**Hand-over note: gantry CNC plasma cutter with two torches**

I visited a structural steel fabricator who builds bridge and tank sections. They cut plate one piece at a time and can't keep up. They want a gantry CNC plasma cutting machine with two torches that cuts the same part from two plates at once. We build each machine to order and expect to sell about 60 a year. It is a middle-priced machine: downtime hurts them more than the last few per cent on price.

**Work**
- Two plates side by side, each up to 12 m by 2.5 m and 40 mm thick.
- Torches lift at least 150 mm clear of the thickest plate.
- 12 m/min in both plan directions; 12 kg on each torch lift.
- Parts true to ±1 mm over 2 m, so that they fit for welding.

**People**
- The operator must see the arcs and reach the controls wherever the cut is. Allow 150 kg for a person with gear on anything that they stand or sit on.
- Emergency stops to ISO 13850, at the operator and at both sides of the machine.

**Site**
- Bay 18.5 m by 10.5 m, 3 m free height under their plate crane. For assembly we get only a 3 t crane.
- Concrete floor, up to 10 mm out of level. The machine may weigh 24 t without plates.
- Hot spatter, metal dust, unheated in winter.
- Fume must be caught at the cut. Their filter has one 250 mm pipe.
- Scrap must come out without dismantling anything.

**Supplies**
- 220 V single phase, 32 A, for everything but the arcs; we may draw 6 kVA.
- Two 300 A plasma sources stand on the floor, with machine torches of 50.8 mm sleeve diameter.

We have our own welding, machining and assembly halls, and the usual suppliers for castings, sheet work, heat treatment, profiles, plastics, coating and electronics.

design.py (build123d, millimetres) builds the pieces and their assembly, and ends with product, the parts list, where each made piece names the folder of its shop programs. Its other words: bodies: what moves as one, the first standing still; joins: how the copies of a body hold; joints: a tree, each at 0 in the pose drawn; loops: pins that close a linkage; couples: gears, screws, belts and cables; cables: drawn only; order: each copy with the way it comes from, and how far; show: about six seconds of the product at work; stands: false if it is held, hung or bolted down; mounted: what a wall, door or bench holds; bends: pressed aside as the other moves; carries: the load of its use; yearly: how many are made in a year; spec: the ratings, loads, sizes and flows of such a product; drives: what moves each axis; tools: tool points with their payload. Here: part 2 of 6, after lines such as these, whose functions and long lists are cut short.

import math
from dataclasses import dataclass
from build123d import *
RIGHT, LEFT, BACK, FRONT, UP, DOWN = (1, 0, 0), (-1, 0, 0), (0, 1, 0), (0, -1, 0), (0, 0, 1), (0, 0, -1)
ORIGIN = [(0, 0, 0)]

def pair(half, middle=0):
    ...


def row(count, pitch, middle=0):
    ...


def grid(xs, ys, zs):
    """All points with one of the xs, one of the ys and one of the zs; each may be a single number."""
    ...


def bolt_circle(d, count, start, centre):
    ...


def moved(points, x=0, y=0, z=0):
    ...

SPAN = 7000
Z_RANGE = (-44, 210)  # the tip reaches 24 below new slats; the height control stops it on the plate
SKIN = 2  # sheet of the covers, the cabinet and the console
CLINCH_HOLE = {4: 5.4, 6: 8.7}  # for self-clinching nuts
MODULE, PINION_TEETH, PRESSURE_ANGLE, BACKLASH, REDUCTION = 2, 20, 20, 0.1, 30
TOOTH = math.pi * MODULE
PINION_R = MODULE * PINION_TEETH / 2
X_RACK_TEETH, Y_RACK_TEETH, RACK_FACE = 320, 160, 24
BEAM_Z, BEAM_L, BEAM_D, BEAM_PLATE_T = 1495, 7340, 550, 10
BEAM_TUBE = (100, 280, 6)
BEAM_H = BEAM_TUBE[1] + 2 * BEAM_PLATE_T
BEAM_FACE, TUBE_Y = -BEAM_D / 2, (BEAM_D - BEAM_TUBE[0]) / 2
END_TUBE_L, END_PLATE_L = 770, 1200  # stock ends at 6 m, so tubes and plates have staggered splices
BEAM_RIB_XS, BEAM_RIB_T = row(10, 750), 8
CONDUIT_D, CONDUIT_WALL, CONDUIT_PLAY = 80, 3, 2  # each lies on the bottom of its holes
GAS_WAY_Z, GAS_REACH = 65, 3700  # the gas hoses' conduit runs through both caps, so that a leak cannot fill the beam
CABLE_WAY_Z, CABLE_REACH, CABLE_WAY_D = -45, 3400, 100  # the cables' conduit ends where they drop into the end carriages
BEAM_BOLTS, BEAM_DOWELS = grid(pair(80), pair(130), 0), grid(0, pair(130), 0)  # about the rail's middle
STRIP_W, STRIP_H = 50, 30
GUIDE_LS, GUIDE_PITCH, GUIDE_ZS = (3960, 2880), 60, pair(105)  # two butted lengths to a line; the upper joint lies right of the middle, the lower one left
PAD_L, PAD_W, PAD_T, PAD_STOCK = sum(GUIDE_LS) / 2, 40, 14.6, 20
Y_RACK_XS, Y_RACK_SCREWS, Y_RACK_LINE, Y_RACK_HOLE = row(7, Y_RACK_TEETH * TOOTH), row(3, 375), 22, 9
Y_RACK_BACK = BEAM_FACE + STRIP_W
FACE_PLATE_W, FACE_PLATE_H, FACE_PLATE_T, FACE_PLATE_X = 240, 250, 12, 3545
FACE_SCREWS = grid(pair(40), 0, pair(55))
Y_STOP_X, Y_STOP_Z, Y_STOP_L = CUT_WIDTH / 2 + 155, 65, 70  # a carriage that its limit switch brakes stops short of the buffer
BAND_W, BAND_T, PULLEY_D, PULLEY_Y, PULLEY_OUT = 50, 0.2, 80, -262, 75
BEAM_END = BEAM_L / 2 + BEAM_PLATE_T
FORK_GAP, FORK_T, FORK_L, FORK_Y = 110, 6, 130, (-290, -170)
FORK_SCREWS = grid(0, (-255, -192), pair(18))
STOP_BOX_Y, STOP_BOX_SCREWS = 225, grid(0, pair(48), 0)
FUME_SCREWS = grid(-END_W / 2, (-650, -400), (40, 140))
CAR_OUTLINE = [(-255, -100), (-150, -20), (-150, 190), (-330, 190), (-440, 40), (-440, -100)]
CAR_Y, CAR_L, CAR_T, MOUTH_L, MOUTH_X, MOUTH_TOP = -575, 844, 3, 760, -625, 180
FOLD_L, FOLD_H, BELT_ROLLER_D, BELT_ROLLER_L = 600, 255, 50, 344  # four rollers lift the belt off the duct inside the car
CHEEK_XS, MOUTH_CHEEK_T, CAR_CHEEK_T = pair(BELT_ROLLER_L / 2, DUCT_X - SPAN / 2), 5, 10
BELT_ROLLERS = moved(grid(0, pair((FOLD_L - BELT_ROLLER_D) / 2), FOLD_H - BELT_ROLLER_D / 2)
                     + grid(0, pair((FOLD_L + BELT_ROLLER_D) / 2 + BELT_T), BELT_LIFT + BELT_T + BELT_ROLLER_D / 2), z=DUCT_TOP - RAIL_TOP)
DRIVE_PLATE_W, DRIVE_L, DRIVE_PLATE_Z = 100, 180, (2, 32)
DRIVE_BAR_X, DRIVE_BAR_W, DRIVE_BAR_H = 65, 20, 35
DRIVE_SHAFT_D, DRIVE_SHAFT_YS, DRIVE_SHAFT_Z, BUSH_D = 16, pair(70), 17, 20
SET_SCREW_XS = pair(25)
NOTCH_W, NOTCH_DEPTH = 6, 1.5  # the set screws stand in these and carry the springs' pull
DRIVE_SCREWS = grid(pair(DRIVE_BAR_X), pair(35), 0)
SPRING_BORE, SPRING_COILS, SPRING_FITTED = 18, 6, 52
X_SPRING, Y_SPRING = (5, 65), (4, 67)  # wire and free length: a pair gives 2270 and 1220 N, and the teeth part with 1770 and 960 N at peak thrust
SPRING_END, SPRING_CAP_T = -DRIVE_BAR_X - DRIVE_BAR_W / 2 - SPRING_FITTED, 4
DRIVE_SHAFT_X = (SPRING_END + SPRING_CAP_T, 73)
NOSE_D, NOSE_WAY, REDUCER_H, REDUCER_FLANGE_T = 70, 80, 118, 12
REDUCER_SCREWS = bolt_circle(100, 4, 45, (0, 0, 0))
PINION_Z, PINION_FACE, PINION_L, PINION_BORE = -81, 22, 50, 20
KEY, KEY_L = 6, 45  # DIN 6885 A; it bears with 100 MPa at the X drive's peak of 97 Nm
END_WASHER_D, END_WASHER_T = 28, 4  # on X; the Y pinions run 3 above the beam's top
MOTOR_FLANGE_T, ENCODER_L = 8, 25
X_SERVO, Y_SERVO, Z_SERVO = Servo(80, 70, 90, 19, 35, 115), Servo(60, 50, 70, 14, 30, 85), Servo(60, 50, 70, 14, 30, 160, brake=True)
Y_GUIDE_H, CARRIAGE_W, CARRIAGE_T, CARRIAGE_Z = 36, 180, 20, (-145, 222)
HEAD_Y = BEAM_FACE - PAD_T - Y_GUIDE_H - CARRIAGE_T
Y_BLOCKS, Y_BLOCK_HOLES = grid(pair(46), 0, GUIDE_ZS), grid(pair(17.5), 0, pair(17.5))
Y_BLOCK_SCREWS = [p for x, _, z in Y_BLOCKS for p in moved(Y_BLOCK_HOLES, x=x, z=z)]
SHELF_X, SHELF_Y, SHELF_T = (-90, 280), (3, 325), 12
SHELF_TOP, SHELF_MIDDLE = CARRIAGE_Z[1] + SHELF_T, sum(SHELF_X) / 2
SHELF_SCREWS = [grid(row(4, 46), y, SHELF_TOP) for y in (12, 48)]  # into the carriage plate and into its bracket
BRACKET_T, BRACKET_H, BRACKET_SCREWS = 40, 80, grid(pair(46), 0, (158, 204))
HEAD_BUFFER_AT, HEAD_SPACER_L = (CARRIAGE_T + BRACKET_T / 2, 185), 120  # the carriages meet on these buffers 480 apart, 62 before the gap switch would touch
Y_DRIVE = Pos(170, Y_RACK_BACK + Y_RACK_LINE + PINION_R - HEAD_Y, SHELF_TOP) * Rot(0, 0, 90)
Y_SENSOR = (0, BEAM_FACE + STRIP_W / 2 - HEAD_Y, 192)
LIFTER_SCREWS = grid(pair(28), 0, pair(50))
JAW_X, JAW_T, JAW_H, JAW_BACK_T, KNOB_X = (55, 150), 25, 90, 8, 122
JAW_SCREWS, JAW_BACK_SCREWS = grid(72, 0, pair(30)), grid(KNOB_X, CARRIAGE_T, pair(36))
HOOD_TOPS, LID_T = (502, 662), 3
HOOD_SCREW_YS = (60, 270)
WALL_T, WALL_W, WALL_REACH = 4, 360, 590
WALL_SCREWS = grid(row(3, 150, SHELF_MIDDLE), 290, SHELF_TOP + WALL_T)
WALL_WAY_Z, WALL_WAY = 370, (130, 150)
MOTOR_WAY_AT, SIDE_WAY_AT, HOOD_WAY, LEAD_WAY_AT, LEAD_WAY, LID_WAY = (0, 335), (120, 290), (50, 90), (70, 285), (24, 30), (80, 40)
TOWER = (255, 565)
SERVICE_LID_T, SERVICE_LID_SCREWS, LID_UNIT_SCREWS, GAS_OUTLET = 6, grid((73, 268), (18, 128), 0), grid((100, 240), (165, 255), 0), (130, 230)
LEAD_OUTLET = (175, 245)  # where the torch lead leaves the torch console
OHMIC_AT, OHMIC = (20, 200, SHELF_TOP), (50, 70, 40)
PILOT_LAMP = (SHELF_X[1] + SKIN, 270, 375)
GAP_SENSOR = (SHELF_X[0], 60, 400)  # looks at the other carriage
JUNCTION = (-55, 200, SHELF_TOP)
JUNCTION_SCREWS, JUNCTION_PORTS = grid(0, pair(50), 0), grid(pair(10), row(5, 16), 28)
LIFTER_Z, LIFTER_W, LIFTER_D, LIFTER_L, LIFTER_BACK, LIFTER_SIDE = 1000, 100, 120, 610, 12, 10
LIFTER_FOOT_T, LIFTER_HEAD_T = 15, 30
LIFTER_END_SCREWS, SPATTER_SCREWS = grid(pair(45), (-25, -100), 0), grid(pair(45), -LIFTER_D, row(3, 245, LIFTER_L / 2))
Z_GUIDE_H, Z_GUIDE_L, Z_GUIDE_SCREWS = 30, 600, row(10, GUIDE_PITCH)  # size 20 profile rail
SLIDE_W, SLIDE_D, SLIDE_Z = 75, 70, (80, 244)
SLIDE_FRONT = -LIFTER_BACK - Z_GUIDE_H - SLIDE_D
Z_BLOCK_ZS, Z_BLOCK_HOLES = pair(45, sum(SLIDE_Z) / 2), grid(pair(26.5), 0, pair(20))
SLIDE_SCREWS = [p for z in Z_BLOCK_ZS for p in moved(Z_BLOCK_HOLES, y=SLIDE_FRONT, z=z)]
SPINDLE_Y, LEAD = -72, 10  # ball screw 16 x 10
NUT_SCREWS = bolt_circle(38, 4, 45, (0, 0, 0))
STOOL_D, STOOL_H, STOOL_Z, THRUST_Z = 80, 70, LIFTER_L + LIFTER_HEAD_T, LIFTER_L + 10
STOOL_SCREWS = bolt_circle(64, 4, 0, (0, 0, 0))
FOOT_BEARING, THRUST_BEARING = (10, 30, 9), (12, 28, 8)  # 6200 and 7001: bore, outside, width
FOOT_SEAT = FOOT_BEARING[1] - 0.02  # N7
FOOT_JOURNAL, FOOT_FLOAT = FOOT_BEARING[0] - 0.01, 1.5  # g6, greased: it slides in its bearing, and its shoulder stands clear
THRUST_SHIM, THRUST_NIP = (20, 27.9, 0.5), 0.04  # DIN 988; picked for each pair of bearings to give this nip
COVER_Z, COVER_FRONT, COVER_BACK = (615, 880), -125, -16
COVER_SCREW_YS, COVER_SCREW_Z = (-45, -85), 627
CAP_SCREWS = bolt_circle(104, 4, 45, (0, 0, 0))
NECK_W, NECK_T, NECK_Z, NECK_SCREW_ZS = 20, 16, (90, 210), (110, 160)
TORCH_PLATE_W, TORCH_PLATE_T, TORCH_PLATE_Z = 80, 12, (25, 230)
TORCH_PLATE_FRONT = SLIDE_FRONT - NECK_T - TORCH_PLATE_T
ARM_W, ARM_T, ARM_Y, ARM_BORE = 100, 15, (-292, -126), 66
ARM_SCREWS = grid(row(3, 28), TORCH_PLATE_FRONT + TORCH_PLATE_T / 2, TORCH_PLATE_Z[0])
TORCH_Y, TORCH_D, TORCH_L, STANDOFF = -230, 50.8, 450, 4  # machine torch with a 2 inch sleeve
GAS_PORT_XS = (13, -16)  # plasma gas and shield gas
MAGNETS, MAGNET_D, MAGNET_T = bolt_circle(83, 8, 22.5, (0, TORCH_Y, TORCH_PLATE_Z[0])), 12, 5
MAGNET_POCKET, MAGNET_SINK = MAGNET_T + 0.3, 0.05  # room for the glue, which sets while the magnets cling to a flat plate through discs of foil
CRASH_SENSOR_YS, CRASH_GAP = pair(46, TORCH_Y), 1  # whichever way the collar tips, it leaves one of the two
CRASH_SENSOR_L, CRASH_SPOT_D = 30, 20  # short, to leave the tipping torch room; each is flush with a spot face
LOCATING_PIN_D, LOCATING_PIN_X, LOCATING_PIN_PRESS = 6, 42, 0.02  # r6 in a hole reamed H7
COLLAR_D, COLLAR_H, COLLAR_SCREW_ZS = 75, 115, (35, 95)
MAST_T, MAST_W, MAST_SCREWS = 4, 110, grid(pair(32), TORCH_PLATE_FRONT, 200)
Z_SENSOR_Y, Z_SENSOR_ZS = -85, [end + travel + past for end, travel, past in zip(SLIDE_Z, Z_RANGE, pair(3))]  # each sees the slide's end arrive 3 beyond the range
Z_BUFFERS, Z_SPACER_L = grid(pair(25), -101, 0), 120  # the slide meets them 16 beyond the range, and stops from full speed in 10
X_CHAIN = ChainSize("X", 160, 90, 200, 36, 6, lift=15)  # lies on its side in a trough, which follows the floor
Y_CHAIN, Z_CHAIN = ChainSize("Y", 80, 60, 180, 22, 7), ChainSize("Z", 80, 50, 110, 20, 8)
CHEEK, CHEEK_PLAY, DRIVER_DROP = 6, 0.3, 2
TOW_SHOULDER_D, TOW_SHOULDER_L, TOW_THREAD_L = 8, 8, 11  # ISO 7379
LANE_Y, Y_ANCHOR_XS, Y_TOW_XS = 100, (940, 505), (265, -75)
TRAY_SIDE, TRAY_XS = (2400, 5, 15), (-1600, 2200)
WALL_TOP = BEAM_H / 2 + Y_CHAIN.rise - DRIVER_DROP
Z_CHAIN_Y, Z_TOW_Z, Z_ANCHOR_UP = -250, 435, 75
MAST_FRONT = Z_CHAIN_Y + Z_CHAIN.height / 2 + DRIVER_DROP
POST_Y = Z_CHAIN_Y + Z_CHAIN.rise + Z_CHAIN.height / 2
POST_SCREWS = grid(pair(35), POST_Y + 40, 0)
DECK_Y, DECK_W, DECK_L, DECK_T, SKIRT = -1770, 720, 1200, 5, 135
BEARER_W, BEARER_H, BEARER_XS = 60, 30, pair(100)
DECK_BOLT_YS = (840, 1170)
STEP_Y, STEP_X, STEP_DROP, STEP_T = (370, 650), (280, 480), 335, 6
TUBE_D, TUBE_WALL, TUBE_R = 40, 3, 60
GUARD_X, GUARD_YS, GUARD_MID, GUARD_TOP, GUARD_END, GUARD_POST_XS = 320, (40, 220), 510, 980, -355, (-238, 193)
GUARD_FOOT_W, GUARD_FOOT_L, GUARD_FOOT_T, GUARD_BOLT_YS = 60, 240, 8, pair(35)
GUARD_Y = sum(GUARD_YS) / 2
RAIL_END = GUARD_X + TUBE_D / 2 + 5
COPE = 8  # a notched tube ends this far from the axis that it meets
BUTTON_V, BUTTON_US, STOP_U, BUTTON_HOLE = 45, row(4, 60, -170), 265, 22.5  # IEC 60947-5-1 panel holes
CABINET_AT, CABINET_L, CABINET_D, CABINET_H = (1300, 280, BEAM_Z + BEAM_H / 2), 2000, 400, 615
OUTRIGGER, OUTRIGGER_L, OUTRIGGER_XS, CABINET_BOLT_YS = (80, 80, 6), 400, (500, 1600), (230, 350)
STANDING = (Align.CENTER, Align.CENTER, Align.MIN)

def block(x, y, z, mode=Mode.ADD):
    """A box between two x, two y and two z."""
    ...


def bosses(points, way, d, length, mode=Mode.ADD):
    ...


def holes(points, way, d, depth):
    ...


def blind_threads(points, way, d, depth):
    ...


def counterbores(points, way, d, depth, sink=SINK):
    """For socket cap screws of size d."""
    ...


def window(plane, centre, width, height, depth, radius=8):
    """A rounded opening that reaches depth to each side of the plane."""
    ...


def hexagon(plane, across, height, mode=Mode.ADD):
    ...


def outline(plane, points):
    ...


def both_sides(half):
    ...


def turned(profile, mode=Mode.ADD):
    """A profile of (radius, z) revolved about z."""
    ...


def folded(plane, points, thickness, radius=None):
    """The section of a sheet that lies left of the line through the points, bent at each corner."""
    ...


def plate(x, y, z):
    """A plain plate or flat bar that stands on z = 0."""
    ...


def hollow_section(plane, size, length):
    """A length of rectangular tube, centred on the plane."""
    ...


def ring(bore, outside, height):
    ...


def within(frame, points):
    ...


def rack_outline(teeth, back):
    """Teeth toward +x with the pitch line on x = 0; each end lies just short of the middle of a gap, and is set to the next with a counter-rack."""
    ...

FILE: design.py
def make_car_shell():
    with BuildPart() as shell:
        extrude(folded(Plane.XZ.offset(-CAR_Y), CAR_OUTLINE[:-1], CAR_T), CAR_L / 2, both=True)
        holes(FUME_SCREWS, LEFT, 9, CAR_T)
        (top_x, top_z), (knee_x, knee_z) = CAR_OUTLINE[3:5]
        slope = Plane((knee_x, CAR_Y, knee_z), x_dir=BACK, z_dir=(knee_z - top_z, 0, top_x - knee_x))
        window(slope, (0, 0), MOUTH_L - 40, 300, CAR_T)
    return shell.part


def make_car_end():
    with BuildPart() as end:
        extrude(outline(Plane.XZ, CAR_OUTLINE), CAR_T / 2, both=True)
    return end.part


def make_car_mouth():
    """Faces the open ends of the table's channels."""
    bottom = CAR_OUTLINE[0][1]
    with BuildPart() as mouth:
        section = [(MOUTH_L / 2, bottom), (MOUTH_L / 2, MOUTH_TOP), (-MOUTH_L / 2, MOUTH_TOP), (-MOUTH_L / 2, bottom)]
        (top_x, top_z), (knee_x, knee_z) = CAR_OUTLINE[3:5]
        edge_z = MOUTH_TOP - 3 * CAR_T
        edge_x = knee_x + (top_x - knee_x) * (edge_z - knee_z) / (top_z - knee_z)
        extrude(folded(Plane.YZ.offset(MOUTH_X), section, CAR_T), edge_x - MOUTH_X)
        extrude(outline(Plane.XZ, [(knee_x, bottom), (edge_x, bottom), (edge_x, edge_z), (knee_x, knee_z)]), MOUTH_L, both=True, mode=Mode.SUBTRACT)
    return mouth.part


def roller_cheek(length, top, thickness, hole, clip=0):
    """Carries one end of the belt's rollers; the fumes pass through its window, under the fold."""
    with BuildPart() as cheek:
        block((0, thickness), pair(length / 2), (CAR_OUTLINE[0][1], top - CAR_T))
        if clip:
            chamfer(cheek.edges().filter_by(Axis.X).group_by(Axis.Z)[-1], clip)
        window(Plane.YZ, (0, 40), 480, 220, thickness)
        holes(BELT_ROLLERS, RIGHT, hole, thickness)
    return cheek.part


def make_mouth_cheek():
    return roller_cheek(MOUTH_L - 2 * CAR_T, MOUTH_TOP, MOUTH_CHEEK_T, 11, clip=5)


def make_car_cheek():
    return roller_cheek(CAR_L, CAR_OUTLINE[2][1], CAR_CHEEK_T, 10)


def make_belt_roller_sleeve():
    end = BELT_ROLLER_L
    with BuildPart() as sleeve:
        turned([(5.1, 0), (14, 0), (14, 1.9), (10, 1.9), (10, end - 1.9), (14, end - 1.9), (14, end), (5.1, end)])
    return sleeve.part


def make_belt_roller():
    return ring(20.1, BELT_ROLLER_D, BELT_ROLLER_L - 4)


def make_blower():
    """Flange at x = 0, outlet toward +x."""
    with BuildPart() as blower:
        block((0, CAR_T), pair(145), pair(70))
        bosses(ORIGIN, RIGHT, 140, 200)
        bosses([(200, 0, 0)], RIGHT, 230, 130)
        block((300, 470), pair(90), pair(70))
        block((330, 470), pair(88), pair(68), Mode.SUBTRACT)
        block((70, 150), pair(35), (60, 100))
        hexagon(Plane((110, 0, 100)), 20, 15)
        holes(grid(0, pair(125), pair(50)), RIGHT, 9, CAR_T)
    return blower.part


# ---------------------------------------------------------------- Rack drives

def make_drive_plate():
    low, top = DRIVE_PLATE_Z
    with BuildPart() as carrier:
        block(pair(DRIVE_PLATE_W / 2), pair(DRIVE_L / 2), DRIVE_PLATE_Z)
        holes([(0, 0, top)], DOWN, NOSE_D, top - low)
        chamfer(carrier.edges().filter_by(GeomType.CIRCLE).sort_by(Axis.Z)[-1], 0.8)
        blind_threads(moved(REDUCER_SCREWS, z=top), DOWN, 6, 16)
        holes(grid(-DRIVE_PLATE_W / 2, DRIVE_SHAFT_YS, DRIVE_SHAFT_Z), RIGHT, DRIVE_SHAFT_D, DRIVE_PLATE_W)
        holes(grid(SET_SCREW_XS, DRIVE_SHAFT_YS, top), DOWN, 6, top - DRIVE_SHAFT_Z)
    return carrier.part


def make_drive_bar():
    with BuildPart() as bar:
        Box(DRIVE_BAR_W, DRIVE_L, DRIVE_BAR_H, align=STANDING)
        holes(grid(-DRIVE_BAR_W / 2, DRIVE_SHAFT_YS, DRIVE_SHAFT_Z), RIGHT, BUSH_D, DRIVE_BAR_W)
        holes([(-DRIVE_BAR_W / 2, 0, DRIVE_SHAFT_Z)], RIGHT, 8, DRIVE_BAR_W)
        holes(moved(DRIVE_SCREWS[:2], x=DRIVE_BAR_X), UP, 9, DRIVE_BAR_H)
    return bar.part


def make_drive_shaft():
    with BuildPart() as shaft:
        bosses([(DRIVE_SHAFT_X[0], 0, 0)], RIGHT, DRIVE_SHAFT_D, DRIVE_SHAFT_X[1] - DRIVE_SHAFT_X[0])
        blind_threads([(DRIVE_SHAFT_X[0], 0, 0)], RIGHT, 8, 24)
        for x in SET_SCREW_XS:
            block(pair(NOTCH_W / 2, x), pair(DRIVE_SHAFT_D / 2), pair(NOTCH_DEPTH, DRIVE_SHAFT_D / 2), Mode.SUBTRACT)
    return shaft.part


def make_x_drive_spring():
    return ring(SPRING_BORE, SPRING_BORE + 2 * X_SPRING[0], SPRING_FITTED)


def make_y_drive_spring():
    return ring(SPRING_BORE, SPRING_BORE + 2 * Y_SPRING[0], SPRING_FITTED)


def make_spring_cap():
    """Screwed down on the shaft's end, which sets the spring's length."""
    with BuildPart() as cap:
        turned([(4.25, -SPRING_CAP_T), (14.5, -SPRING_CAP_T), (14.5, 0), (8.5, 0), (8.5, SPRING_CAP_T - 0.5), (8, SPRING_CAP_T), (4.25, SPRING_CAP_T)])
    return cap.part


def make_reducer(servo):
    """Origin under its flange; the nose holds the output bearings."""
    with BuildPart() as case:
        with BuildSketch():
            RectangleRounded(90, 90, 6)
        extrude(amount=REDUCER_FLANGE_T)
        turned([(0, -49), (NOSE_D / 2 - 1, -49), (NOSE_D / 2 - 0.02, -48), (NOSE_D / 2 - 0.02, 0), (40, 0), (40, 80), (0, 80)])
        with BuildSketch(Plane.XY.offset(80)):
            RectangleRounded(servo.flange, servo.flange, 4, rotation=45)
        extrude(amount=REDUCER_H - 80)
        pilot = servo.pilot / 2 + 0.02
        turned([(0, -49), (15.05, -49), (15.05, 15), (30, 15), (30, 70), (20, 70), (20, REDUCER_H - 4), (pilot, REDUCER_H - 4), (pilot, REDUCER_H), (0, REDUCER_H)], Mode.SUBTRACT)
        holes(REDUCER_SCREWS, UP, 6.6, REDUCER_FLANGE_T)
        holes(within(Rot(0, 0, 45), servo.screws(REDUCER_H)), DOWN, 5, 15)
    return case.part


KEY_SEAT = Plane((PINION_BORE / 2 - 3.5, 0, PINION_Z + PINION_L / 2), x_dir=UP, z_dir=RIGHT)


def make_reducer_output():
    flange, shoulder = DRIVE_PLATE_Z[1], PINION_Z + PINION_L
    with BuildPart() as output:
        turned([(0, PINION_Z), (PINION_BORE / 2 - 1, PINION_Z), (PINION_BORE / 2, PINION_Z + 1), (PINION_BORE / 2, shoulder), (15, shoulder),
                (15, flange + 15.1), (29.9, flange + 15.1), (29.9, flange + 45), (0, flange + 45)])
        with BuildSketch(KEY_SEAT):
            SlotOverall(KEY_L, KEY)
        extrude(amount=KEY, mode=Mode.SUBTRACT)
        holes([(0, 0, PINION_Z)], UP, 6, 16)  # centre thread DIN 332 D
    return output.part


def make_sun_shaft(servo):
    """The reducer's first stage, with the clamp hub for the motor's shaft."""
    with BuildPart() as sun:
        turned([(0, 45.1), (29.9, 45.1), (29.9, 69.9), (18, 69.9), (18, REDUCER_H - 6), (0, REDUCER_H - 6)])
        holes([(0, 0, REDUCER_H)], DOWN, servo.shaft, servo.shaft_length + 1)
    return sun.part


def make_key():
    with BuildPart() as key:
        with BuildSketch():
            SlotOverall(KEY_L, KEY)
        extrude(amount=KEY)
    return key.part


PINION_SCREW_Z = (PINION_FACE + PINION_L) / 2


def make_pinion():
    """One tooth points along -x."""
    angle = math.radians(PRESSURE_ANGLE)
    base, root, tip = PINION_R * math.cos(angle), PINION_R - 1.25 * MODULE, PINION_R + MODULE

    def flank(tooth, side, radius):
        roll = math.acos(min(base / radius, 1))
        half = (TOOTH / 2 - BACKLASH) / (2 * PINION_R) + math.tan(angle) - angle - math.tan(roll) + roll
        turn = 2 * math.pi * tooth / PINION_TEETH + side * half
        return radius * math.cos(turn), radius * math.sin(turn)

    with BuildPart() as pinion:
        with BuildSketch():
            with BuildLine():
                for k in range(PINION_TEETH):
                    for side in (-1, 1):
                        Line(flank(k, side, root), flank(k, side, base))
                        ThreePointArc(flank(k, side, base), flank(k, side, PINION_R), flank(k, side, tip))
                    Line(flank(k, -1, tip), flank(k, 1, tip))
                    Line(flank(k, 1, root), flank(k + 1, -1, root))
            make_face()
        extrude(amount=PINION_FACE)
        bosses(ORIGIN, UP, 34, PINION_L)
        holes(ORIGIN, UP, PINION_BORE, PINION_L)
        block((0, PINION_BORE / 2 + 2.8), pair(KEY / 2), (0, PINION_L), Mode.SUBTRACT)
        holes([(0, 0, PINION_SCREW_Z)], BACK, 6, PINION_R)
    return pinion.part


def make_end_washer():
    return ring(6.6, END_WASHER_D, END_WASHER_T)


def make_motor(servo):
    """Origin on its flange, shaft toward -z."""
    with BuildPart() as motor:
        with BuildSketch():
            RectangleRounded(servo.flange, servo.flange, 4)
        extrude(amount=MOTOR_FLANGE_T)
        with BuildSketch():
            Rectangle(servo.flange, servo.flange)
            with PolarLocations(servo.circle / 2 + 7, 4, 45, rotate=False):
                RectangleRounded(21, 21, 5, mode=Mode.SUBTRACT)
        extrude(amount=servo.length)
        bosses([(0, 0, servo.length)], UP, servo.flange - 6, ENCODER_L)
        chamfer(motor.edges().sort_by(Axis.Z)[-1], 3)
        bosses(ORIGIN, DOWN, servo.pilot, 3)
        bosses(servo.sockets(), FRONT, 18, 14)
        holes([(0, 0, -3)], UP, servo.shaft + 0.1, servo.length + 15)
        holes([(0, 0, 15)], UP, 0.55 * servo.flange, servo.length - 30)
        holes(servo.screws(0), UP, 5.5, MOTOR_FLANGE_T)
    return motor.part


def make_rotor(servo):
    with BuildPart() as rotor:
        bosses([(0, 0, -servo.shaft_length)], UP, servo.shaft, servo.shaft_length + servo.length + 10)
        chamfer(rotor.edges().sort_by(Axis.Z)[0], 0.5)
        bosses([(0, 0, 15.1)], UP, 0.55 * servo.flange - 1, servo.length - 30.2)
    return rotor.part


# ---------------------------------------------------------------- Beam

END_TUBE_X, END_PLATE_X = (BEAM_L - END_TUBE_L) / 2, (BEAM_L - END_PLATE_L) / 2
Y_RACK_THREADS = [(x + step, Y_RACK_BACK + Y_RACK_HOLE, 0) for x in Y_RACK_XS for step in Y_RACK_SCREWS]


def make_beam_tube():
    return hollow_section(Plane.YZ, BEAM_TUBE, BEAM_L - 2 * END_TUBE_L)


def make_beam_end_tube():
    """At the back of the beam its holes face inward, as vents."""
    with BuildPart() as tube:
        add(hollow_section(Plane.YZ, BEAM_TUBE, END_TUBE_L))
        holes(moved(FACE_SCREWS, x=FACE_PLATE_X - END_TUBE_X, y=-BEAM_TUBE[0] / 2), BACK, 6, BEAM_TUBE[2])
    return tube.part


def make_beam_floor():
    return plate(BEAM_L - 2 * END_PLATE_L, BEAM_D, BEAM_PLATE_T)


def make_beam_floor_end():
    shift = SPAN / 2 - END_PLATE_X
    with BuildPart() as floor:
        Box(END_PLATE_L, BEAM_D, BEAM_PLATE_T, align=STANDING)
        holes(moved(BEAM_BOLTS, x=shift), UP, 17.5, BEAM_PLATE_T)
        holes(moved(BEAM_DOWELS, x=shift), UP, 12, BEAM_PLATE_T)
        holes([(shift, 0, 0)], UP, 60, BEAM_PLATE_T)  # cable way
    return floor.part


def make_beam_top():
    length = BEAM_L - 2 * END_PLATE_L
    with BuildPart() as top:
        Box(length, BEAM_D, BEAM_PLATE_T, align=STANDING)
        holes([p for p in Y_RACK_THREADS if abs(p[0]) < length / 2], UP, 6, BEAM_PLATE_T)
        for x, way in zip(Y_ANCHOR_XS, (-1, 1)):
            holes(moved(Y_CHAIN.screws(way, 0), x=x, y=LANE_Y), UP, 6, BEAM_PLATE_T)
    return top.part


def make_beam_top_end():
    with BuildPart() as top:
        Box(END_PLATE_L, BEAM_D, BEAM_PLATE_T, align=STANDING)
        holes([p for p in moved(Y_RACK_THREADS, x=-END_PLATE_X) if abs(p[0]) < END_PLATE_L / 2], UP, 6, BEAM_PLATE_T)
        holes(moved(BEAM_BOLTS + BEAM_DOWELS, x=SPAN / 2 - END_PLATE_X), UP, 40, BEAM_PLATE_T)  # let driver and reamer down to the bolts and dowels
    return top.part


def make_beam_rib():
    with BuildPart() as rib:
        with BuildSketch(Plane.YZ) as shape:
            Rectangle(BEAM_D - 2 * BEAM_TUBE[0], BEAM_TUBE[1])
            chamfer(shape.vertices(), 15)
            with Locations(*[(0, z + CONDUIT_PLAY / 2) for z in (GAS_WAY_Z, CABLE_WAY_Z)]):
                Circle((CONDUIT_D + CONDUIT_PLAY) / 2, mode=Mode.SUBTRACT)
        extrude(amount=BEAM_RIB_T / 2, both=True)
    return rib.part


def make_gas_conduit():
    return ring(CONDUIT_D - 2 * CONDUIT_WALL, CONDUIT_D, GAS_REACH)


def make_cable_conduit():
    return ring(CONDUIT_D - 2 * CONDUIT_WALL, CONDUIT_D, CABLE_REACH)


def make_conduit_bush():
    bore = CONDUIT_D / 2 - CONDUIT_WALL
    with BuildPart() as bush:
        turned([(bore - 2, -15), (bore, -15), (bore, 0), (CONDUIT_D / 2, 0), (CONDUIT_D / 2, 5), (bore + 1, 5), (bore - 2, 2)])
    return bush.part


def make_beam_cap():
    with BuildPart() as cap:
        block((0, BEAM_PLATE_T), pair(BEAM_D / 2), pair(BEAM_H / 2))
        block((0, BEAM_PLATE_T), (BEAM_FACE, Y_RACK_BACK), (0, BEAM_H / 2 + STRIP_H))
        window(Plane.YZ, (PULLEY_Y + PULLEY_D / 2, 0), 14, BAND_W + 14, BEAM_PLATE_T, 5)
        holes([(0, 0, GAS_WAY_Z + CONDUIT_PLAY / 2)], RIGHT, CONDUIT_D + CONDUIT_PLAY, BEAM_PLATE_T)
        holes([(0, 0, CABLE_WAY_Z)], RIGHT, CABLE_WAY_D, BEAM_PLATE_T)
        holes(FORK_SCREWS, RIGHT, 8, BEAM_PLATE_T)
        holes([(0, STOP_BOX_Y, v) for _, v, _ in STOP_BOX_SCREWS], RIGHT, 4, BEAM_PLATE_T)
    return cap.part


def make_edge_strip():
    return plate(BEAM_L / 2 - 1, STRIP_W, STRIP_H)


def make_tray_side():
    return plate(*TRAY_SIDE)


def guide_screws(length):
    return row(round(length / GUIDE_PITCH), GUIDE_PITCH)


def make_guide_pad():
    """Two make one seat; they are welded to the straightened beam, which is then stress-relieved. Both seats are milled, drilled and tapped in one setting."""
    with BuildPart() as pad:
        block(pair(PAD_L / 2), (-PAD_T, 0), pair(PAD_W / 2))
        holes(grid(guide_screws(PAD_L), 0, 0), FRONT, 6, PAD_T)
    return pad.part


def make_y_stop():
    return plate(40, 30, Y_STOP_L)


def make_y_limit_dog():
    return plate(60, 20, 10)


def make_outrigger():
    with BuildPart() as arm:
        add(hollow_section(Plane.XZ.offset(-OUTRIGGER_L / 2), OUTRIGGER, OUTRIGGER_L))
        holes(moved(grid(0, CABINET_BOLT_YS, OUTRIGGER[1] / 2), y=CABINET_AT[1] - BEAM_D / 2), DOWN, 6, OUTRIGGER[2])
    return arm.part


def make_face_plate():
    with BuildPart() as face:
        with BuildSketch(Plane.XZ):
            RectangleRounded(FACE_PLATE_W, FACE_PLATE_H, 6)
        extrude(amount=FACE_PLATE_T)
        holes(FACE_SCREWS, FRONT, 6.6, FACE_PLATE_T)
    return face.part


def guide_section(width, height, play=0):
    """A profile rail that runs along z, with its foot on y = 0 and its head toward -y."""
    half, waist = width / 2 + play, width / 2 - 3 + play
    return outline(Plane.XY, both_sides([(half, 0), (half, -0.3 * height), (waist, -0.45 * height), (waist, -0.6 * height), (half, -0.75 * height), (half, -height - play)]))


def make_y_guide(length):
    with BuildPart() as rail:
        extrude(guide_section(23, 22), length / 2, both=True)
        counterbores(grid(0, -22, guide_screws(length)), BACK, 6, 22, 9)
    return rail.part


def make_y_block():
    with BuildPart() as runner:
        block(pair(24), (-Y_GUIDE_H, -5.5), pair(29))
        block(pair(23), (1 - Y_GUIDE_H, -5.5), pair(42))
        extrude(guide_section(23, 22, 0.03), 42, both=True, mode=Mode.SUBTRACT)
        holes(moved(Y_BLOCK_HOLES, y=-Y_GUIDE_H), BACK, 6, 9)
    return runner.part


def make_y_rack():
    with BuildPart() as rack:
        extrude(rack_outline(Y_RACK_TEETH, Y_RACK_LINE), RACK_FACE)
        counterbores(grid(Y_RACK_HOLE - Y_RACK_LINE, Y_RACK_SCREWS, RACK_FACE), DOWN, 6, RACK_FACE)
    return rack.part


def make_pulley_fork():
    half = FORK_GAP / 2 + FORK_T
    with BuildPart() as fork:
        extrude(folded(Plane.XZ.offset(-FORK_Y[1]), [(FORK_L, half), (0, half), (0, -half), (FORK_L, -half)], FORK_T, 8), FORK_Y[1] - FORK_Y[0])
        window(Plane.YZ, (PULLEY_Y + PULLEY_D / 2, 0), 10, BAND_W + 6, FORK_T, 3)
        holes(FORK_SCREWS, RIGHT, 9, FORK_T)
        window(Plane.XY, (PULLEY_OUT, PULLEY_Y), 33, 13, half, 6)  # slots to tension the band
    return fork.part


def make_pulley_sleeve():
    with BuildPart() as sleeve:
        turned([(6.1, -FORK_GAP / 2), (14, -FORK_GAP / 2), (14, -30.1), (10, -30.1), (10, 30.1), (14, 30.1), (14, FORK_GAP / 2), (6.1, FORK_GAP / 2)])
    return sleeve.part


def make_pulley():
    r, edge = PULLEY_D / 2, BAND_W / 2 + 0.1
    with BuildPart() as pulley:
        turned([(10.05, -30), (r + 4, -30), (r + 4, -edge), (r, -edge), (r, edge), (r + 4, edge), (r + 4, 30), (10.05, 30)])
    return pulley.part


def make_band():
    """Lets one carriage tow the other; it returns inside the beam's front tube."""
    centres = 2 * (BEAM_END + PULLEY_OUT)
    with BuildPart() as band:
        with BuildSketch():
            SlotCenterToCenter(centres, PULLEY_D + 2 * BAND_T)
            SlotCenterToCenter(centres, PULLEY_D, mode=Mode.SUBTRACT)
        extrude(amount=BAND_W / 2, both=True)
    return band.part


# ---------------------------------------------------------------- Carriages

def make_carriage_plate():
    with BuildPart() as carriage:
        block(pair(CARRIAGE_W / 2), (0, CARRIAGE_T), CARRIAGE_Z)
        counterbores(Y_BLOCK_SCREWS + JAW_SCREWS, BACK, 6, CARRIAGE_T)
        holes(LIFTER_SCREWS, BACK, 6, CARRIAGE_T)
        counterbores(BRACKET_SCREWS, BACK, 8, CARRIAGE_T, 9)
        blind_threads(moved(SHELF_SCREWS[0], z=-SHELF_T), DOWN, 6, 16)
        for x, way in zip(pair(CARRIAGE_W / 2), (RIGHT, LEFT)):
            blind_threads([(x, CARRIAGE_T / 2, Y_STOP_Z)], way, 6, 12)
    return carriage.part


def make_shelf_bracket():
    with BuildPart() as bracket:
        block(pair(CARRIAGE_W / 2), (CARRIAGE_T, CARRIAGE_T + BRACKET_T), (CARRIAGE_Z[1] - BRACKET_H, CARRIAGE_Z[1]))
        blind_threads(moved(BRACKET_SCREWS, y=CARRIAGE_T), BACK, 8, 17)
        blind_threads(moved(SHELF_SCREWS[1], z=-SHELF_T), DOWN, 6, 16)
        for x, way in zip(pair(CARRIAGE_W / 2), (RIGHT, LEFT)):
            blind_threads([(x, *HEAD_BUFFER_AT)], way, 10, 18)
    return bracket.part


def make_band_jaw():
    back = CARRIAGE_T + JAW_T
    with BuildPart() as jaw:
        block(JAW_X, (CARRIAGE_T, back), pair(JAW_H / 2))
        block(JAW_X, (back - 2.5, back), pair(BAND_W / 2 + 2), Mode.SUBTRACT)
        blind_threads(moved(JAW_SCREWS, y=CARRIAGE_T), BACK, 6, 14)
        holes(JAW_BACK_SCREWS, BACK, 6.6, JAW_T)
        holes([(KNOB_X, CARRIAGE_T, 0)], BACK, 8, JAW_T)
    return jaw.part


def make_jaw_back():
    with BuildPart() as back:
        block(pair(25, KNOB_X), (CARRIAGE_T + JAW_T, CARRIAGE_T + JAW_T + JAW_BACK_T), pair(JAW_H / 2))
        holes(moved(JAW_BACK_SCREWS, y=JAW_T), BACK, 6, JAW_BACK_T)
    return back.part


def make_knob():
    """Star knob; the tip of its stud is the origin."""
    with BuildPart() as knob:
        bosses(ORIGIN, UP, 8, 30)
        bosses([(0, 0, 30)], UP, 16, 12)
        with BuildSketch(Plane.XY.offset(42)):
            Circle(20)
            with PolarLocations(22, 6):
                Circle(6, mode=Mode.SUBTRACT)
        extrude(amount=13)
    return knob.part


def make_shelf():
    with BuildPart() as shelf:
        block(SHELF_X, SHELF_Y, (CARRIAGE_Z[1], SHELF_TOP))
        fillet(shelf.edges().filter_by(Axis.Z), 4)
        holes(sum(SHELF_SCREWS, []), DOWN, 6.6, SHELF_T)
        holes(within(Y_DRIVE, ORIGIN), DOWN, NOSE_WAY, SHELF_T)
        holes(within(Y_DRIVE, DRIVE_SCREWS), DOWN, 8, SHELF_T)
        holes(moved(WALL_SCREWS, z=-WALL_T), DOWN, 6, SHELF_T)
        holes([(*Y_SENSOR[:2], SHELF_TOP)], DOWN, 12, SHELF_T)
        holes(moved(JUNCTION_SCREWS, *JUNCTION) + moved(tab_screws(OHMIC), *OHMIC_AT), DOWN, 4, SHELF_T)
        for x, way in zip(SHELF_X, (RIGHT, LEFT)):
            blind_threads(grid(x, HOOD_SCREW_YS, SHELF_TOP - SHELF_T / 2), way, 4, 10)
    return shelf.part


WALL_NUTS = [p for x, way in zip(Y_TOW_XS, (-1, 1)) for p in moved(Y_CHAIN.screws(way, WALL_TOP - WALL_T), x=x, y=LANE_Y - HEAD_Y)]
POST_NUTS = [(y, POST_Y + MAST_T, Z_ANCHOR_UP + x) for x, y, _ in Z_CHAIN.screws(-1, 0)]
MAST_NUTS = [(y, MAST_FRONT + MAST_T, Z_TOW_Z + x) for x, y, _ in Z_CHAIN.screws(-1, 0)]


def make_tow_wall():
    """The hood's back wall; its top flange reaches over the chain's lane."""
    back, lane = SHELF_Y[1], LANE_Y - HEAD_Y
    with BuildPart() as wall:
        section = [(back - 50, SHELF_TOP), (back, SHELF_TOP), (back, WALL_TOP - WALL_T), (WALL_REACH, WALL_TOP - WALL_T)]
        extrude(folded(Plane.YZ.offset(SHELF_MIDDLE), section, WALL_T), WALL_W / 2, both=True)
        holes(WALL_SCREWS, DOWN, 6.6, WALL_T)
        window(Plane.XY.offset(WALL_TOP), (SHELF_MIDDLE, lane), *WALL_WAY, WALL_T)
        window(Plane.XZ.offset(-back), (SHELF_MIDDLE, WALL_WAY_Z), *WALL_WAY, WALL_T)
        holes(WALL_NUTS, UP, CLINCH_HOLE[6], WALL_T)
        holes([(*TOWER, WALL_TOP)], DOWN, 13, WALL_T)
    return wall.part


def hood(top):
    left, right, front = SHELF_X[0] - SKIN, SHELF_X[1] + SKIN, SHELF_Y[0] - SKIN
    with BuildPart() as wrap:
        section = [(left, SHELF_Y[1]), (left, front), (right, front), (right, SHELF_Y[1])]
        extrude(folded(Plane.XY.offset(CARRIAGE_Z[1]), section, SKIN), top - CARRIAGE_Z[1])
        holes(grid(left, HOOD_SCREW_YS, SHELF_TOP - SHELF_T / 2), RIGHT, 4.5, right - left)
        window(Plane.XZ, MOTOR_WAY_AT, *HOOD_WAY, 2 * SKIN)  # leads of the lifter's motor
        window(Plane.YZ.offset(left), SIDE_WAY_AT, *HOOD_WAY, SKIN)  # leads of its switches
        window(Plane.XZ, LEAD_WAY_AT, *LEAD_WAY, 2 * SKIN)
    return wrap.part


def make_near_hood():
    with BuildPart() as wrap:
        add(hood(HOOD_TOPS[0]))
        holes([GAP_SENSOR], LEFT, 12.5, SKIN)
    return wrap.part


def make_far_hood():
    with BuildPart() as wrap:
        add(hood(HOOD_TOPS[1]))
        holes([PILOT_LAMP], LEFT, BUTTON_HOLE, SKIN)
    return wrap.part


def make_hood_lid():
    with BuildPart() as lid:
        block((SHELF_X[0] - SKIN, SHELF_X[1] + SKIN), (SHELF_Y[0] - SKIN, SHELF_Y[1]), (-LID_T, 0))
        fillet(lid.edges().filter_by(Axis.Z).group_by(Axis.Y)[0], 2 * SKIN)
        window(Plane.XY, (0, Z_CHAIN_Y + Z_CHAIN.rise), *LID_WAY, LID_T)
        window(Plane.XY, (170, 152), 170, 240, LID_T)  # the drive is set and changed through here
        holes(POST_SCREWS + SERVICE_LID_SCREWS, DOWN, CLINCH_HOLE[6], LID_T)
    return lid.part


def make_service_lid():
    """Comes off with the gas unit that stands on it."""
    with BuildPart() as lid:
        block((62, SHELF_X[1]), (5, 322), (0, SERVICE_LID_T))
        fillet(lid.edges().filter_by(Axis.Z), 6)
        holes([(*GAS_OUTLET, 0), (*LEAD_OUTLET, 0)], UP, 30, SERVICE_LID_T)  # gas hoses and lead to the torch
        holes(SERVICE_LID_SCREWS + LID_UNIT_SCREWS, UP, 6.6, SERVICE_LID_T)
    return lid.part


def make_chain_post():
    with BuildPart() as post:
        extrude(folded(Plane.YZ, [(POST_Y, 48), (POST_Y, 0), (POST_Y + 60, 0)], MAST_T), MAST_W / 2, both=True)
        holes(POST_SCREWS, UP, 6.6, MAST_T)
        holes(POST_NUTS, FRONT, CLINCH_HOLE[6], MAST_T)
    return post.part


def make_torch_console():
    with BuildPart() as console:
        block((65, 365), (145, 320), (0, 242))
        fillet(console.edges().filter_by(Axis.Y).group_by(Axis.Z)[-1], 10)
        bosses(grid(365, row(3, 50, 232), (70, 150)), RIGHT, 24, 20)
        holes(LID_UNIT_SCREWS, UP, 6, 12)
    return console.part


def make_valve_block():
    with BuildPart() as valves:
        block((80, 260), (145, 315), (0, 60))
        bosses(grid(row(3, 56, 170), (190, 270), 60), UP, 44, 75)
        holes(LID_UNIT_SCREWS, UP, 6, 12)
    return valves.part


LAMP_Z, LAMP_H = 485, 68


def make_tower_stem():
    with BuildPart() as stem:
        turned([(0, -20), (6, -20), (6, 0), (14, 0), (14, 6), (9, 6), (9, LAMP_Z - 80), (30, LAMP_Z - 60), (30, LAMP_Z), (0, LAMP_Z)])
    return stem.part

# ---------------------------------------------------------------- Lifters and torches

LIFTER_SECTION = both_sides([(LIFTER_W / 2, 0), (LIFTER_W / 2, -52), (LIFTER_W / 2 - 3, -55), (LIFTER_W / 2 - 3, -63), (LIFTER_W / 2, -66), (LIFTER_W / 2, -LIFTER_D),
                             (LIFTER_W / 2 - LIFTER_SIDE, -LIFTER_D), (LIFTER_W / 2 - LIFTER_SIDE, -LIFTER_BACK)])


def make_lifter_body():
    with BuildPart() as body:
        extrude(outline(Plane.XY, LIFTER_SECTION), LIFTER_L)
        blind_threads(LIFTER_END_SCREWS, UP, 5, 12)
        blind_threads(moved(LIFTER_END_SCREWS, z=LIFTER_L), DOWN, 5, 12)
        blind_threads(SPATTER_SCREWS, BACK, 4, 10)
        holes(moved(grid(0, 0, Z_GUIDE_SCREWS), z=LIFTER_L / 2), FRONT, 5, LIFTER_BACK)
        holes(moved(LIFTER_SCREWS, z=BEAM_Z - LIFTER_Z), FRONT, 6.6, LIFTER_BACK)
        for x, z, way in zip(pair(LIFTER_W / 2), Z_SENSOR_ZS, (RIGHT, LEFT)):
            holes([(x, Z_SENSOR_Y, z)], way, 12, LIFTER_SIDE)
    return body.part


def make_lifter_foot():
    with BuildPart() as foot:
        block(pair(LIFTER_W / 2), (-LIFTER_D, 0), (-LIFTER_FOOT_T, 0))
        holes([(0, SPINDLE_Y, 0)], DOWN, FOOT_SEAT, FOOT_BEARING[2])
        chamfer(foot.edges().filter_by(GeomType.CIRCLE).sort_by(Axis.Z)[-1], 0.5)
        holes([(0, SPINDLE_Y, 0)], DOWN, 22, LIFTER_FOOT_T)
        holes(LIFTER_END_SCREWS, DOWN, 5.5, LIFTER_FOOT_T)
        holes(Z_BUFFERS, DOWN, 6, LIFTER_FOOT_T)
    return foot.part


def make_lifter_head():
    with BuildPart() as head:
        block(pair(LIFTER_W / 2), (-LIFTER_D, 0), (LIFTER_L, STOOL_Z))
        holes([(0, SPINDLE_Y, STOOL_Z)], DOWN, THRUST_BEARING[1], STOOL_Z - THRUST_Z)
        chamfer(head.edges().filter_by(GeomType.CIRCLE).sort_by(Axis.Z)[-1], 0.5)
        holes([(0, SPINDLE_Y, STOOL_Z)], DOWN, 22, LIFTER_HEAD_T)
        holes(moved(LIFTER_END_SCREWS, z=STOOL_Z), DOWN, 5.5, LIFTER_HEAD_T)
        blind_threads(moved(STOOL_SCREWS, y=SPINDLE_Y, z=STOOL_Z), DOWN, 5, 12)
        blind_threads(moved(Z_BUFFERS, z=LIFTER_L), UP, 6, 12)
        for x, way in zip(pair(LIFTER_W / 2), (RIGHT, LEFT)):
            blind_threads(grid(x, COVER_SCREW_YS, COVER_SCREW_Z), way, 4, 10)
    return head.part


def make_motor_stool():
    """Its spigot nips the thrust bearings' outer rings through the shim."""
    tip = LOCK_NUT_Z + THRUST_SHIM[2] - THRUST_NIP - STOOL_Z
    rim, spigot, pilot = STOOL_D / 2 - 1, THRUST_BEARING[1] / 2 - 0.03, Z_SERVO.pilot / 2 + 0.02
    with BuildPart() as stool:
        turned([(11.5, tip), (spigot - 0.5, tip), (spigot, tip + 0.5), (spigot, 0), (rim, 0), (rim, STOOL_H), (pilot + 0.5, STOOL_H), (pilot, STOOL_H - 0.5),
                (pilot, STOOL_H - 4), (18, STOOL_H - 4), (18, 8), (11.5, 8)])
        counterbores(moved(STOOL_SCREWS, z=STOOL_H), DOWN, 5, STOOL_H, 10)
        blind_threads(Z_SERVO.screws(STOOL_H), DOWN, 5, 14)
        holes(grid(7, 7, (24, 50)), (1, -1, 0), 8, STOOL_D)  # key holes in line with the coupling's two clamp screws
    return stool.part


def make_z_guide():
    with BuildPart() as rail:
        extrude(guide_section(20, 17.5), Z_GUIDE_L / 2, both=True)
        counterbores(grid(0, -17.5, Z_GUIDE_SCREWS), BACK, 5, 17.5, 8.5)
    return rail.part


def make_z_block():
    with BuildPart() as runner:
        block(pair(31.5), (-Z_GUIDE_H, 10 - Z_GUIDE_H), pair(26))
        block(pair(21), (1 - Z_GUIDE_H, -4.6), pair(39))
        extrude(guide_section(20, 17.5, 0.03), 39, both=True, mode=Mode.SUBTRACT)
        holes(moved(Z_BLOCK_HOLES, y=-Z_GUIDE_H), BACK, 6, 10)
    return runner.part


def make_slide():
    with BuildPart() as slide:
        block(pair(SLIDE_W / 2), (SLIDE_FRONT, SLIDE_FRONT + SLIDE_D), SLIDE_Z)
        holes([(0, SPINDLE_Y, SLIDE_Z[1])], DOWN, 20, SLIDE_Z[1] - SLIDE_Z[0])
        holes([(0, SPINDLE_Y, SLIDE_Z[1])], DOWN, 28.5, 50)
        blind_threads(moved(NUT_SCREWS, y=SPINDLE_Y, z=SLIDE_Z[1]), DOWN, 5, 12)
        counterbores(SLIDE_SCREWS, BACK, 6, SLIDE_D)
        blind_threads(grid(0, SLIDE_FRONT, NECK_SCREW_ZS), BACK, 6, 14)
    return slide.part


LOCK_NUT_Z = THRUST_Z + 2 * THRUST_BEARING[2]
COUPLING_Z = STOOL_Z + 17


def make_ball_screw():
    foot = FOOT_JOURNAL / 2
    with BuildPart() as screw:
        turned([(0, -9), (foot - 0.5, -9), (foot, -8.5), (foot, FOOT_FLOAT), (8, FOOT_FLOAT),
                (8, THRUST_Z), (6, THRUST_Z), (6, LOCK_NUT_Z + 10), (5, LOCK_NUT_Z + 10), (5, COUPLING_Z + 15), (0, COUPLING_Z + 15)])
    return screw.part


def make_ball_nut():
    """DIN 69051 flange nut."""
    with BuildPart() as nut:
        with BuildSketch():
            Circle(24)
            Rectangle(48, 40, mode=Mode.INTERSECT)
        extrude(amount=10)
        bosses(ORIGIN, DOWN, 28, 47)
        holes([(0, 0, 10)], DOWN, 16.1, 57)
        holes(NUT_SCREWS, UP, 5.5, 10)
    return nut.part


def make_lock_nut():
    with BuildPart() as nut:
        bosses(ORIGIN, UP, 16.5, 5)
        hexagon(Plane.XY.offset(5), 17, 5)
        holes(ORIGIN, UP, 12, 10)
    return nut.part


def make_coupling():
    with BuildPart() as coupling:
        turned([(5, 0), (15, 0), (15, 14), (12, 14), (12, 26), (15, 26), (15, 40), (7, 40), (7, 20), (5, 20)])
    return coupling.part


def make_spatter_cover():
    with BuildPart() as cover:
        block(pair(LIFTER_W / 2), (-LIFTER_D - SKIN, -LIFTER_D), (-LIFTER_FOOT_T, LIFTER_L))
        low, high = (end + travel + past for end, travel, past in zip(NECK_Z, Z_RANGE, pair(30)))  # clear of the neck with the buffers squeezed
        window(Plane.XZ.offset(LIFTER_D), (0, (low + high) / 2), NECK_W + 3, high - low, SKIN, 3)
        holes(SPATTER_SCREWS, FRONT, 4.5, SKIN)
    return cover.part


def make_motor_cover():
    half = LIFTER_W / 2 + SKIN
    with BuildPart() as cover:
        section = [(-half, COVER_BACK), (-half, COVER_FRONT), (half, COVER_FRONT), (half, COVER_BACK)]
        extrude(folded(Plane.XY.offset(COVER_Z[0]), section, SKIN), COVER_Z[1] - COVER_Z[0])
        holes(grid(-half, COVER_SCREW_YS, COVER_SCREW_Z), RIGHT, 4.5, 2 * half)
    return cover.part


def make_motor_lid():
    with BuildPart() as lid:
        block(pair(LIFTER_W / 2 + SKIN), (COVER_FRONT, COVER_BACK), (0, SKIN))
        fillet(lid.edges().filter_by(Axis.Z).group_by(Axis.Y)[0], 2 * SKIN)
        holes([(0, SPINDLE_Y, 0)], UP, 62, SKIN)
        holes(moved(CAP_SCREWS, y=SPINDLE_Y), UP, CLINCH_HOLE[4], SKIN)
    return lid.part


def make_motor_cap():
    with BuildPart() as cap:
        with BuildSketch():
            RectangleRounded(90, 90, 8)
        extrude(amount=3)
        bosses(ORIGIN, UP, 80, 118)
        fillet(cap.edges().sort_by(Axis.Z)[-1], 25)
        with BuildPart(mode=Mode.SUBTRACT) as room:
            Cylinder(37, 115, align=STANDING)
            fillet(room.edges().sort_by(Axis.Z)[-1], 22)
        holes(CAP_SCREWS, UP, 4.5, 3)
    return cap.part


def make_neck():
    with BuildPart() as neck:
        block(pair(NECK_W / 2), (SLIDE_FRONT - NECK_T, SLIDE_FRONT), NECK_Z)
        holes(grid(0, SLIDE_FRONT, NECK_SCREW_ZS), FRONT, 6.6, NECK_T)
    return neck.part


def make_torch_plate():
    with BuildPart() as carrier:
        block(pair(TORCH_PLATE_W / 2), (TORCH_PLATE_FRONT, TORCH_PLATE_FRONT + TORCH_PLATE_T), TORCH_PLATE_Z)
        holes(grid(0, TORCH_PLATE_FRONT, NECK_SCREW_ZS), BACK, 6.6, TORCH_PLATE_T)
        holes(MAST_SCREWS, BACK, 6, TORCH_PLATE_T)
        blind_threads(ARM_SCREWS, UP, 6, 17)
    return carrier.part


def make_torch_arm():
    top = TORCH_PLATE_Z[0]
    with BuildPart() as arm:
        block(pair(ARM_W / 2), ARM_Y, (top - ARM_T, top))
        holes([(0, TORCH_Y, top)], DOWN, ARM_BORE, ARM_T)
        chamfer(arm.edges().filter_by(GeomType.CIRCLE).sort_by(Axis.Z)[-1], 0.8)
        holes(MAGNETS, DOWN, MAGNET_D + 0.1, MAGNET_POCKET)
        holes(grid(0, CRASH_SENSOR_YS, top), DOWN, 12, ARM_T)
        holes(grid(0, CRASH_SENSOR_YS, top), DOWN, CRASH_SPOT_D, CRASH_GAP)
        holes([(LOCATING_PIN_X, TORCH_Y, top)], DOWN, LOCATING_PIN_D, ARM_T)
        holes(ARM_SCREWS, DOWN, 6.6, ARM_T)
    return arm.part


def make_breakaway_collar():
    """Centres on its short spigot, is clocked by the locating pin, and tips off the magnets when the torch strikes something."""
    bore, spigot, body = TORCH_D / 2 + 0.1, ARM_BORE / 2 - 0.05, COLLAR_D / 2
    with BuildPart() as collar:
        turned([(bore, -4), (spigot - 2, -4), (spigot, -2), (spigot, 0), (49, 0), (49, 12), (body, 20), (body, COLLAR_H - 3), (body - 3, COLLAR_H), (bore + 1, COLLAR_H), (bore, COLLAR_H - 1)])
        holes(grid(0, 0, COLLAR_SCREW_ZS), FRONT, 8, COLLAR_D)
        holes([(LOCATING_PIN_X, 0, 0)], UP, LOCATING_PIN_D + 0.2, 20)
    return collar.part


def make_chain_mast():
    with BuildPart() as mast:
        section = [(TORCH_PLATE_FRONT, 175), (TORCH_PLATE_FRONT, 325), (MAST_FRONT + MAST_T, 325), (MAST_FRONT + MAST_T, 405)]
        extrude(folded(Plane.YZ, section, MAST_T), MAST_W / 2, both=True)
        holes(MAST_SCREWS, FRONT, 6.6, MAST_T)
        holes(MAST_NUTS, FRONT, CLINCH_HOLE[6], MAST_T)
    return mast.part


def make_torch():
    """The torch's parts have their origin at its tip."""
    r = TORCH_D / 2
    with BuildPart() as torch:
        turned([(0, 60), (7, 60), (7, 66), (13, 66), (13, 60), (19, 60), (19, 90), (r, 90), (r, TORCH_L - 20), (21, TORCH_L), (0, TORCH_L)])
        plasma, shield = grid(GAS_PORT_XS, 0, TORCH_L)
        holes([plasma], DOWN, 4, TORCH_L - 62)  # to the gallery over the swirl ring
        holes([shield], DOWN, 3, TORCH_L - 60)  # to the room between nozzle and shield
    return torch.part


def make_electrode():
    with BuildPart() as electrode:
        turned([(0, 16), (4, 16), (6, 22), (6, 60), (0, 60)])
    return electrode.part


def make_swirl_ring():
    with BuildPart() as swirl:
        turned([(6, 38), (11, 38), (11, 60), (6, 60)])
        holes(bolt_circle(17, 6, 0, (0, 0, 60)), DOWN, 2.5, 22)
    return swirl.part


def make_nozzle():
    with BuildPart() as nozzle:
        turned([(1.3, 6), (4, 6), (14, 30), (14, 60), (11, 60), (11, 31), (4, 13), (1.3, 12)])
    return nozzle.part


def make_shield_cap():
    with BuildPart() as cap:
        turned([(3, 0), (7, 0), (23, 36), (23, 90), (19, 90), (19, 36), (5, 3), (3, 3)])
    return cap.part


# ---------------------------------------------------------------- Energy chains: x along the chain, z toward the inside of its bend

def cheeks(size, inner, pin_x, other_x):
    """A pair of side plates that are round about one pin."""
    outside = size.width / 2 - inner * (CHEEK + CHEEK_PLAY)
    for y in (-outside, outside - CHEEK):
        bosses([(pin_x, y, 0)], BACK, size.height, CHEEK)
        block((pin_x, other_x), (y, y + CHEEK), pair(size.height / 2))


def make_chain_link(size):
    half, middle = size.width / 2, pair((size.pitch - size.height) / 2 - 1, size.pitch / 2)
    with BuildPart() as link:
        block(middle, pair(half), pair(size.height / 2))
        block(middle, pair(half - 2 * CHEEK - CHEEK_PLAY), pair(size.height / 2 - CHEEK), Mode.SUBTRACT)
        cheeks(size, True, 0, middle[0])
        cheeks(size, False, size.pitch, middle[1])
        holes([(0, -half, 0)], BACK, size.pin, size.width)
        holes([(size.pitch, -half, 0)], BACK, size.pin + 0.2, size.width)
    return link.part


def make_chain_pin(size):
    return ring(0, size.pin, 2 * CHEEK + CHEEK_PLAY + 0.5 * (size is not X_CHAIN))


def make_chain_anchor(size):
    half, end = size.width / 2, 10 - size.pitch
    with BuildPart() as anchor:
        block((end, -size.height / 2 - 2), pair(half), (-size.height / 2, CHEEK - size.height / 2))
        cheeks(size, False, 0, end)
        holes([(0, -half, 0)], BACK, size.pin + 0.2, size.width)
        holes(size.screws(-1, -size.height / 2), UP, 6.6, CHEEK)
    return anchor.part


def make_chain_driver(size):
    half, end, sole = size.width / 2 - CHEEK - CHEEK_PLAY, size.pitch - 10, size.height / 2 + DRIVER_DROP
    with BuildPart() as driver:
        block((size.height / 2 + 2, end), pair(half), (sole - CHEEK, sole))
        cheeks(size, True, 0, end)
        if size is X_CHAIN:  # a floating end: its thin studs leave the last link free sideways, and its slots ride up and down on shoulder screws
            for y, way in zip(pair(half), (FRONT, BACK)):
                bosses([(0, y, 6 - size.pin / 2)], way, 12, CHEEK)
            with BuildSketch(Plane.XY.offset(sole)):
                with Locations(*size.screws(1, 0, size.lift)):
                    SlotCenterToCenter(2 * size.lift, TOW_SHOULDER_D + 0.3, rotation=90)
            extrude(amount=-CHEEK, mode=Mode.SUBTRACT)
        else:
            holes([(0, -half, 0)], BACK, size.pin, size.width)
            holes(size.screws(1, sole), DOWN, 6.6, CHEEK)
    return driver.part


def make_shoulder_screw():
    with BuildPart() as screw:
        bosses(ORIGIN, DOWN, 6, TOW_SHOULDER_L + TOW_THREAD_L)
        bosses(ORIGIN, DOWN, TOW_SHOULDER_D, TOW_SHOULDER_L)
        bosses(ORIGIN, UP, 13, 5.5)
        hexagon(Plane.XY.offset(5.5), 4, -3.3, Mode.SUBTRACT)
    return screw.part


# ---------------------------------------------------------------- Platform

def make_deck():
    corner = 2 * DECK_T + 1
    with BuildPart() as deck:
        sides = [(DECK_W / 2, -SKIRT), (DECK_W / 2, 0), (-DECK_W / 2, 0), (-DECK_W / 2, -SKIRT)]
        extrude(folded(Plane.XZ.offset(-DECK_L), sides, DECK_T), DECK_L - corner)
        extrude(folded(Plane.YZ, [(2 * corner, 0), (0, 0), (0, -SKIRT)], DECK_T), DECK_W / 2 - corner, both=True)
        block(pair(DECK_W / 2), (0, DECK_T), (-SKIRT, -corner - DECK_T))
        holes(grid(BEARER_XS, DECK_BOLT_YS, 0), DOWN, 11, DECK_T)
        holes(moved(grid(pair(GUARD_X), GUARD_BOLT_YS, 0), y=GUARD_Y), DOWN, 11, DECK_T)
    return deck.part


def make_deck_bearer():
    with BuildPart() as bearer:
        block(pair(BEARER_W / 2), (20, DECK_L), (-BEARER_H, 0))
        holes(grid(0, DECK_BOLT_YS, 0), DOWN, 11, BEARER_H)
    return bearer.part


def make_step_cheek():
    (inner, outer), skirt, low = STEP_X, DECK_W / 2 - DECK_T, STEP_T - STEP_DROP
    with BuildPart() as cheek:
        extrude(outline(Plane.XZ, [(inner, -20), (skirt, -20), (skirt, -SKIRT - 2), (outer, low + 21), (outer, low), (inner, low)]), STEP_T / 2, both=True)
    return cheek.part


def make_step_tread():
    with BuildPart() as tread:
        with BuildSketch(Plane.XY.offset(-STEP_DROP)):
            with Locations((sum(STEP_X) / 2, sum(STEP_Y) / 2)):
                RectangleRounded(STEP_X[1] - STEP_X[0], STEP_Y[1] - STEP_Y[0] + 3 * STEP_T, 3)
                with GridLocations(40, 0, 4, 1):
                    SlotOverall(200, 12, rotation=90, mode=Mode.SUBTRACT)  # grip slots
        extrude(amount=STEP_T)
    return tread.part


def bent_tube(corners):
    with BuildPart() as tube:
        with BuildLine() as path:
            FilletPolyline(*corners, radius=TUBE_R)
        with BuildSketch(Plane(corners[0], z_dir=Vector(corners[1]) - Vector(corners[0]))):
            Circle(TUBE_D / 2)
            Circle(TUBE_D / 2 - TUBE_WALL, mode=Mode.SUBTRACT)
        sweep(path=path.wire())
    return tube.part


TOP_RAIL_PATH = [(GUARD_X, GUARD_YS[1], GUARD_FOOT_T), (GUARD_X, GUARD_YS[1], GUARD_TOP), (GUARD_X, GUARD_YS[0], GUARD_TOP), (GUARD_END, GUARD_YS[0], GUARD_TOP)]


def make_guard_leg():
    with BuildPart() as leg:
        with Locations((0, 0, GUARD_FOOT_T)):
            add(ring(TUBE_D - 2 * TUBE_WALL, TUBE_D, GUARD_MID - COPE - GUARD_FOOT_T))
        holes([(-TUBE_D, 0, GUARD_MID)], RIGHT, TUBE_D, 2 * TUBE_D)
    return leg.part


def make_mid_rail(end=RAIL_END):
    with BuildPart() as rail:
        bosses([(-RAIL_END, 0, 0)], RIGHT, TUBE_D, RAIL_END + end)
        holes([(-RAIL_END, 0, 0)], RIGHT, TUBE_D - 2 * TUBE_WALL, RAIL_END + end)
    return rail.part


def make_seat_rail():
    with BuildPart() as rail:
        add(make_mid_rail(GUARD_X - COPE))
        holes([(GUARD_X, 0, TUBE_D)], DOWN, TUBE_D, 2 * TUBE_D)
    return rail.part


def make_top_rail():
    return bent_tube(TOP_RAIL_PATH)
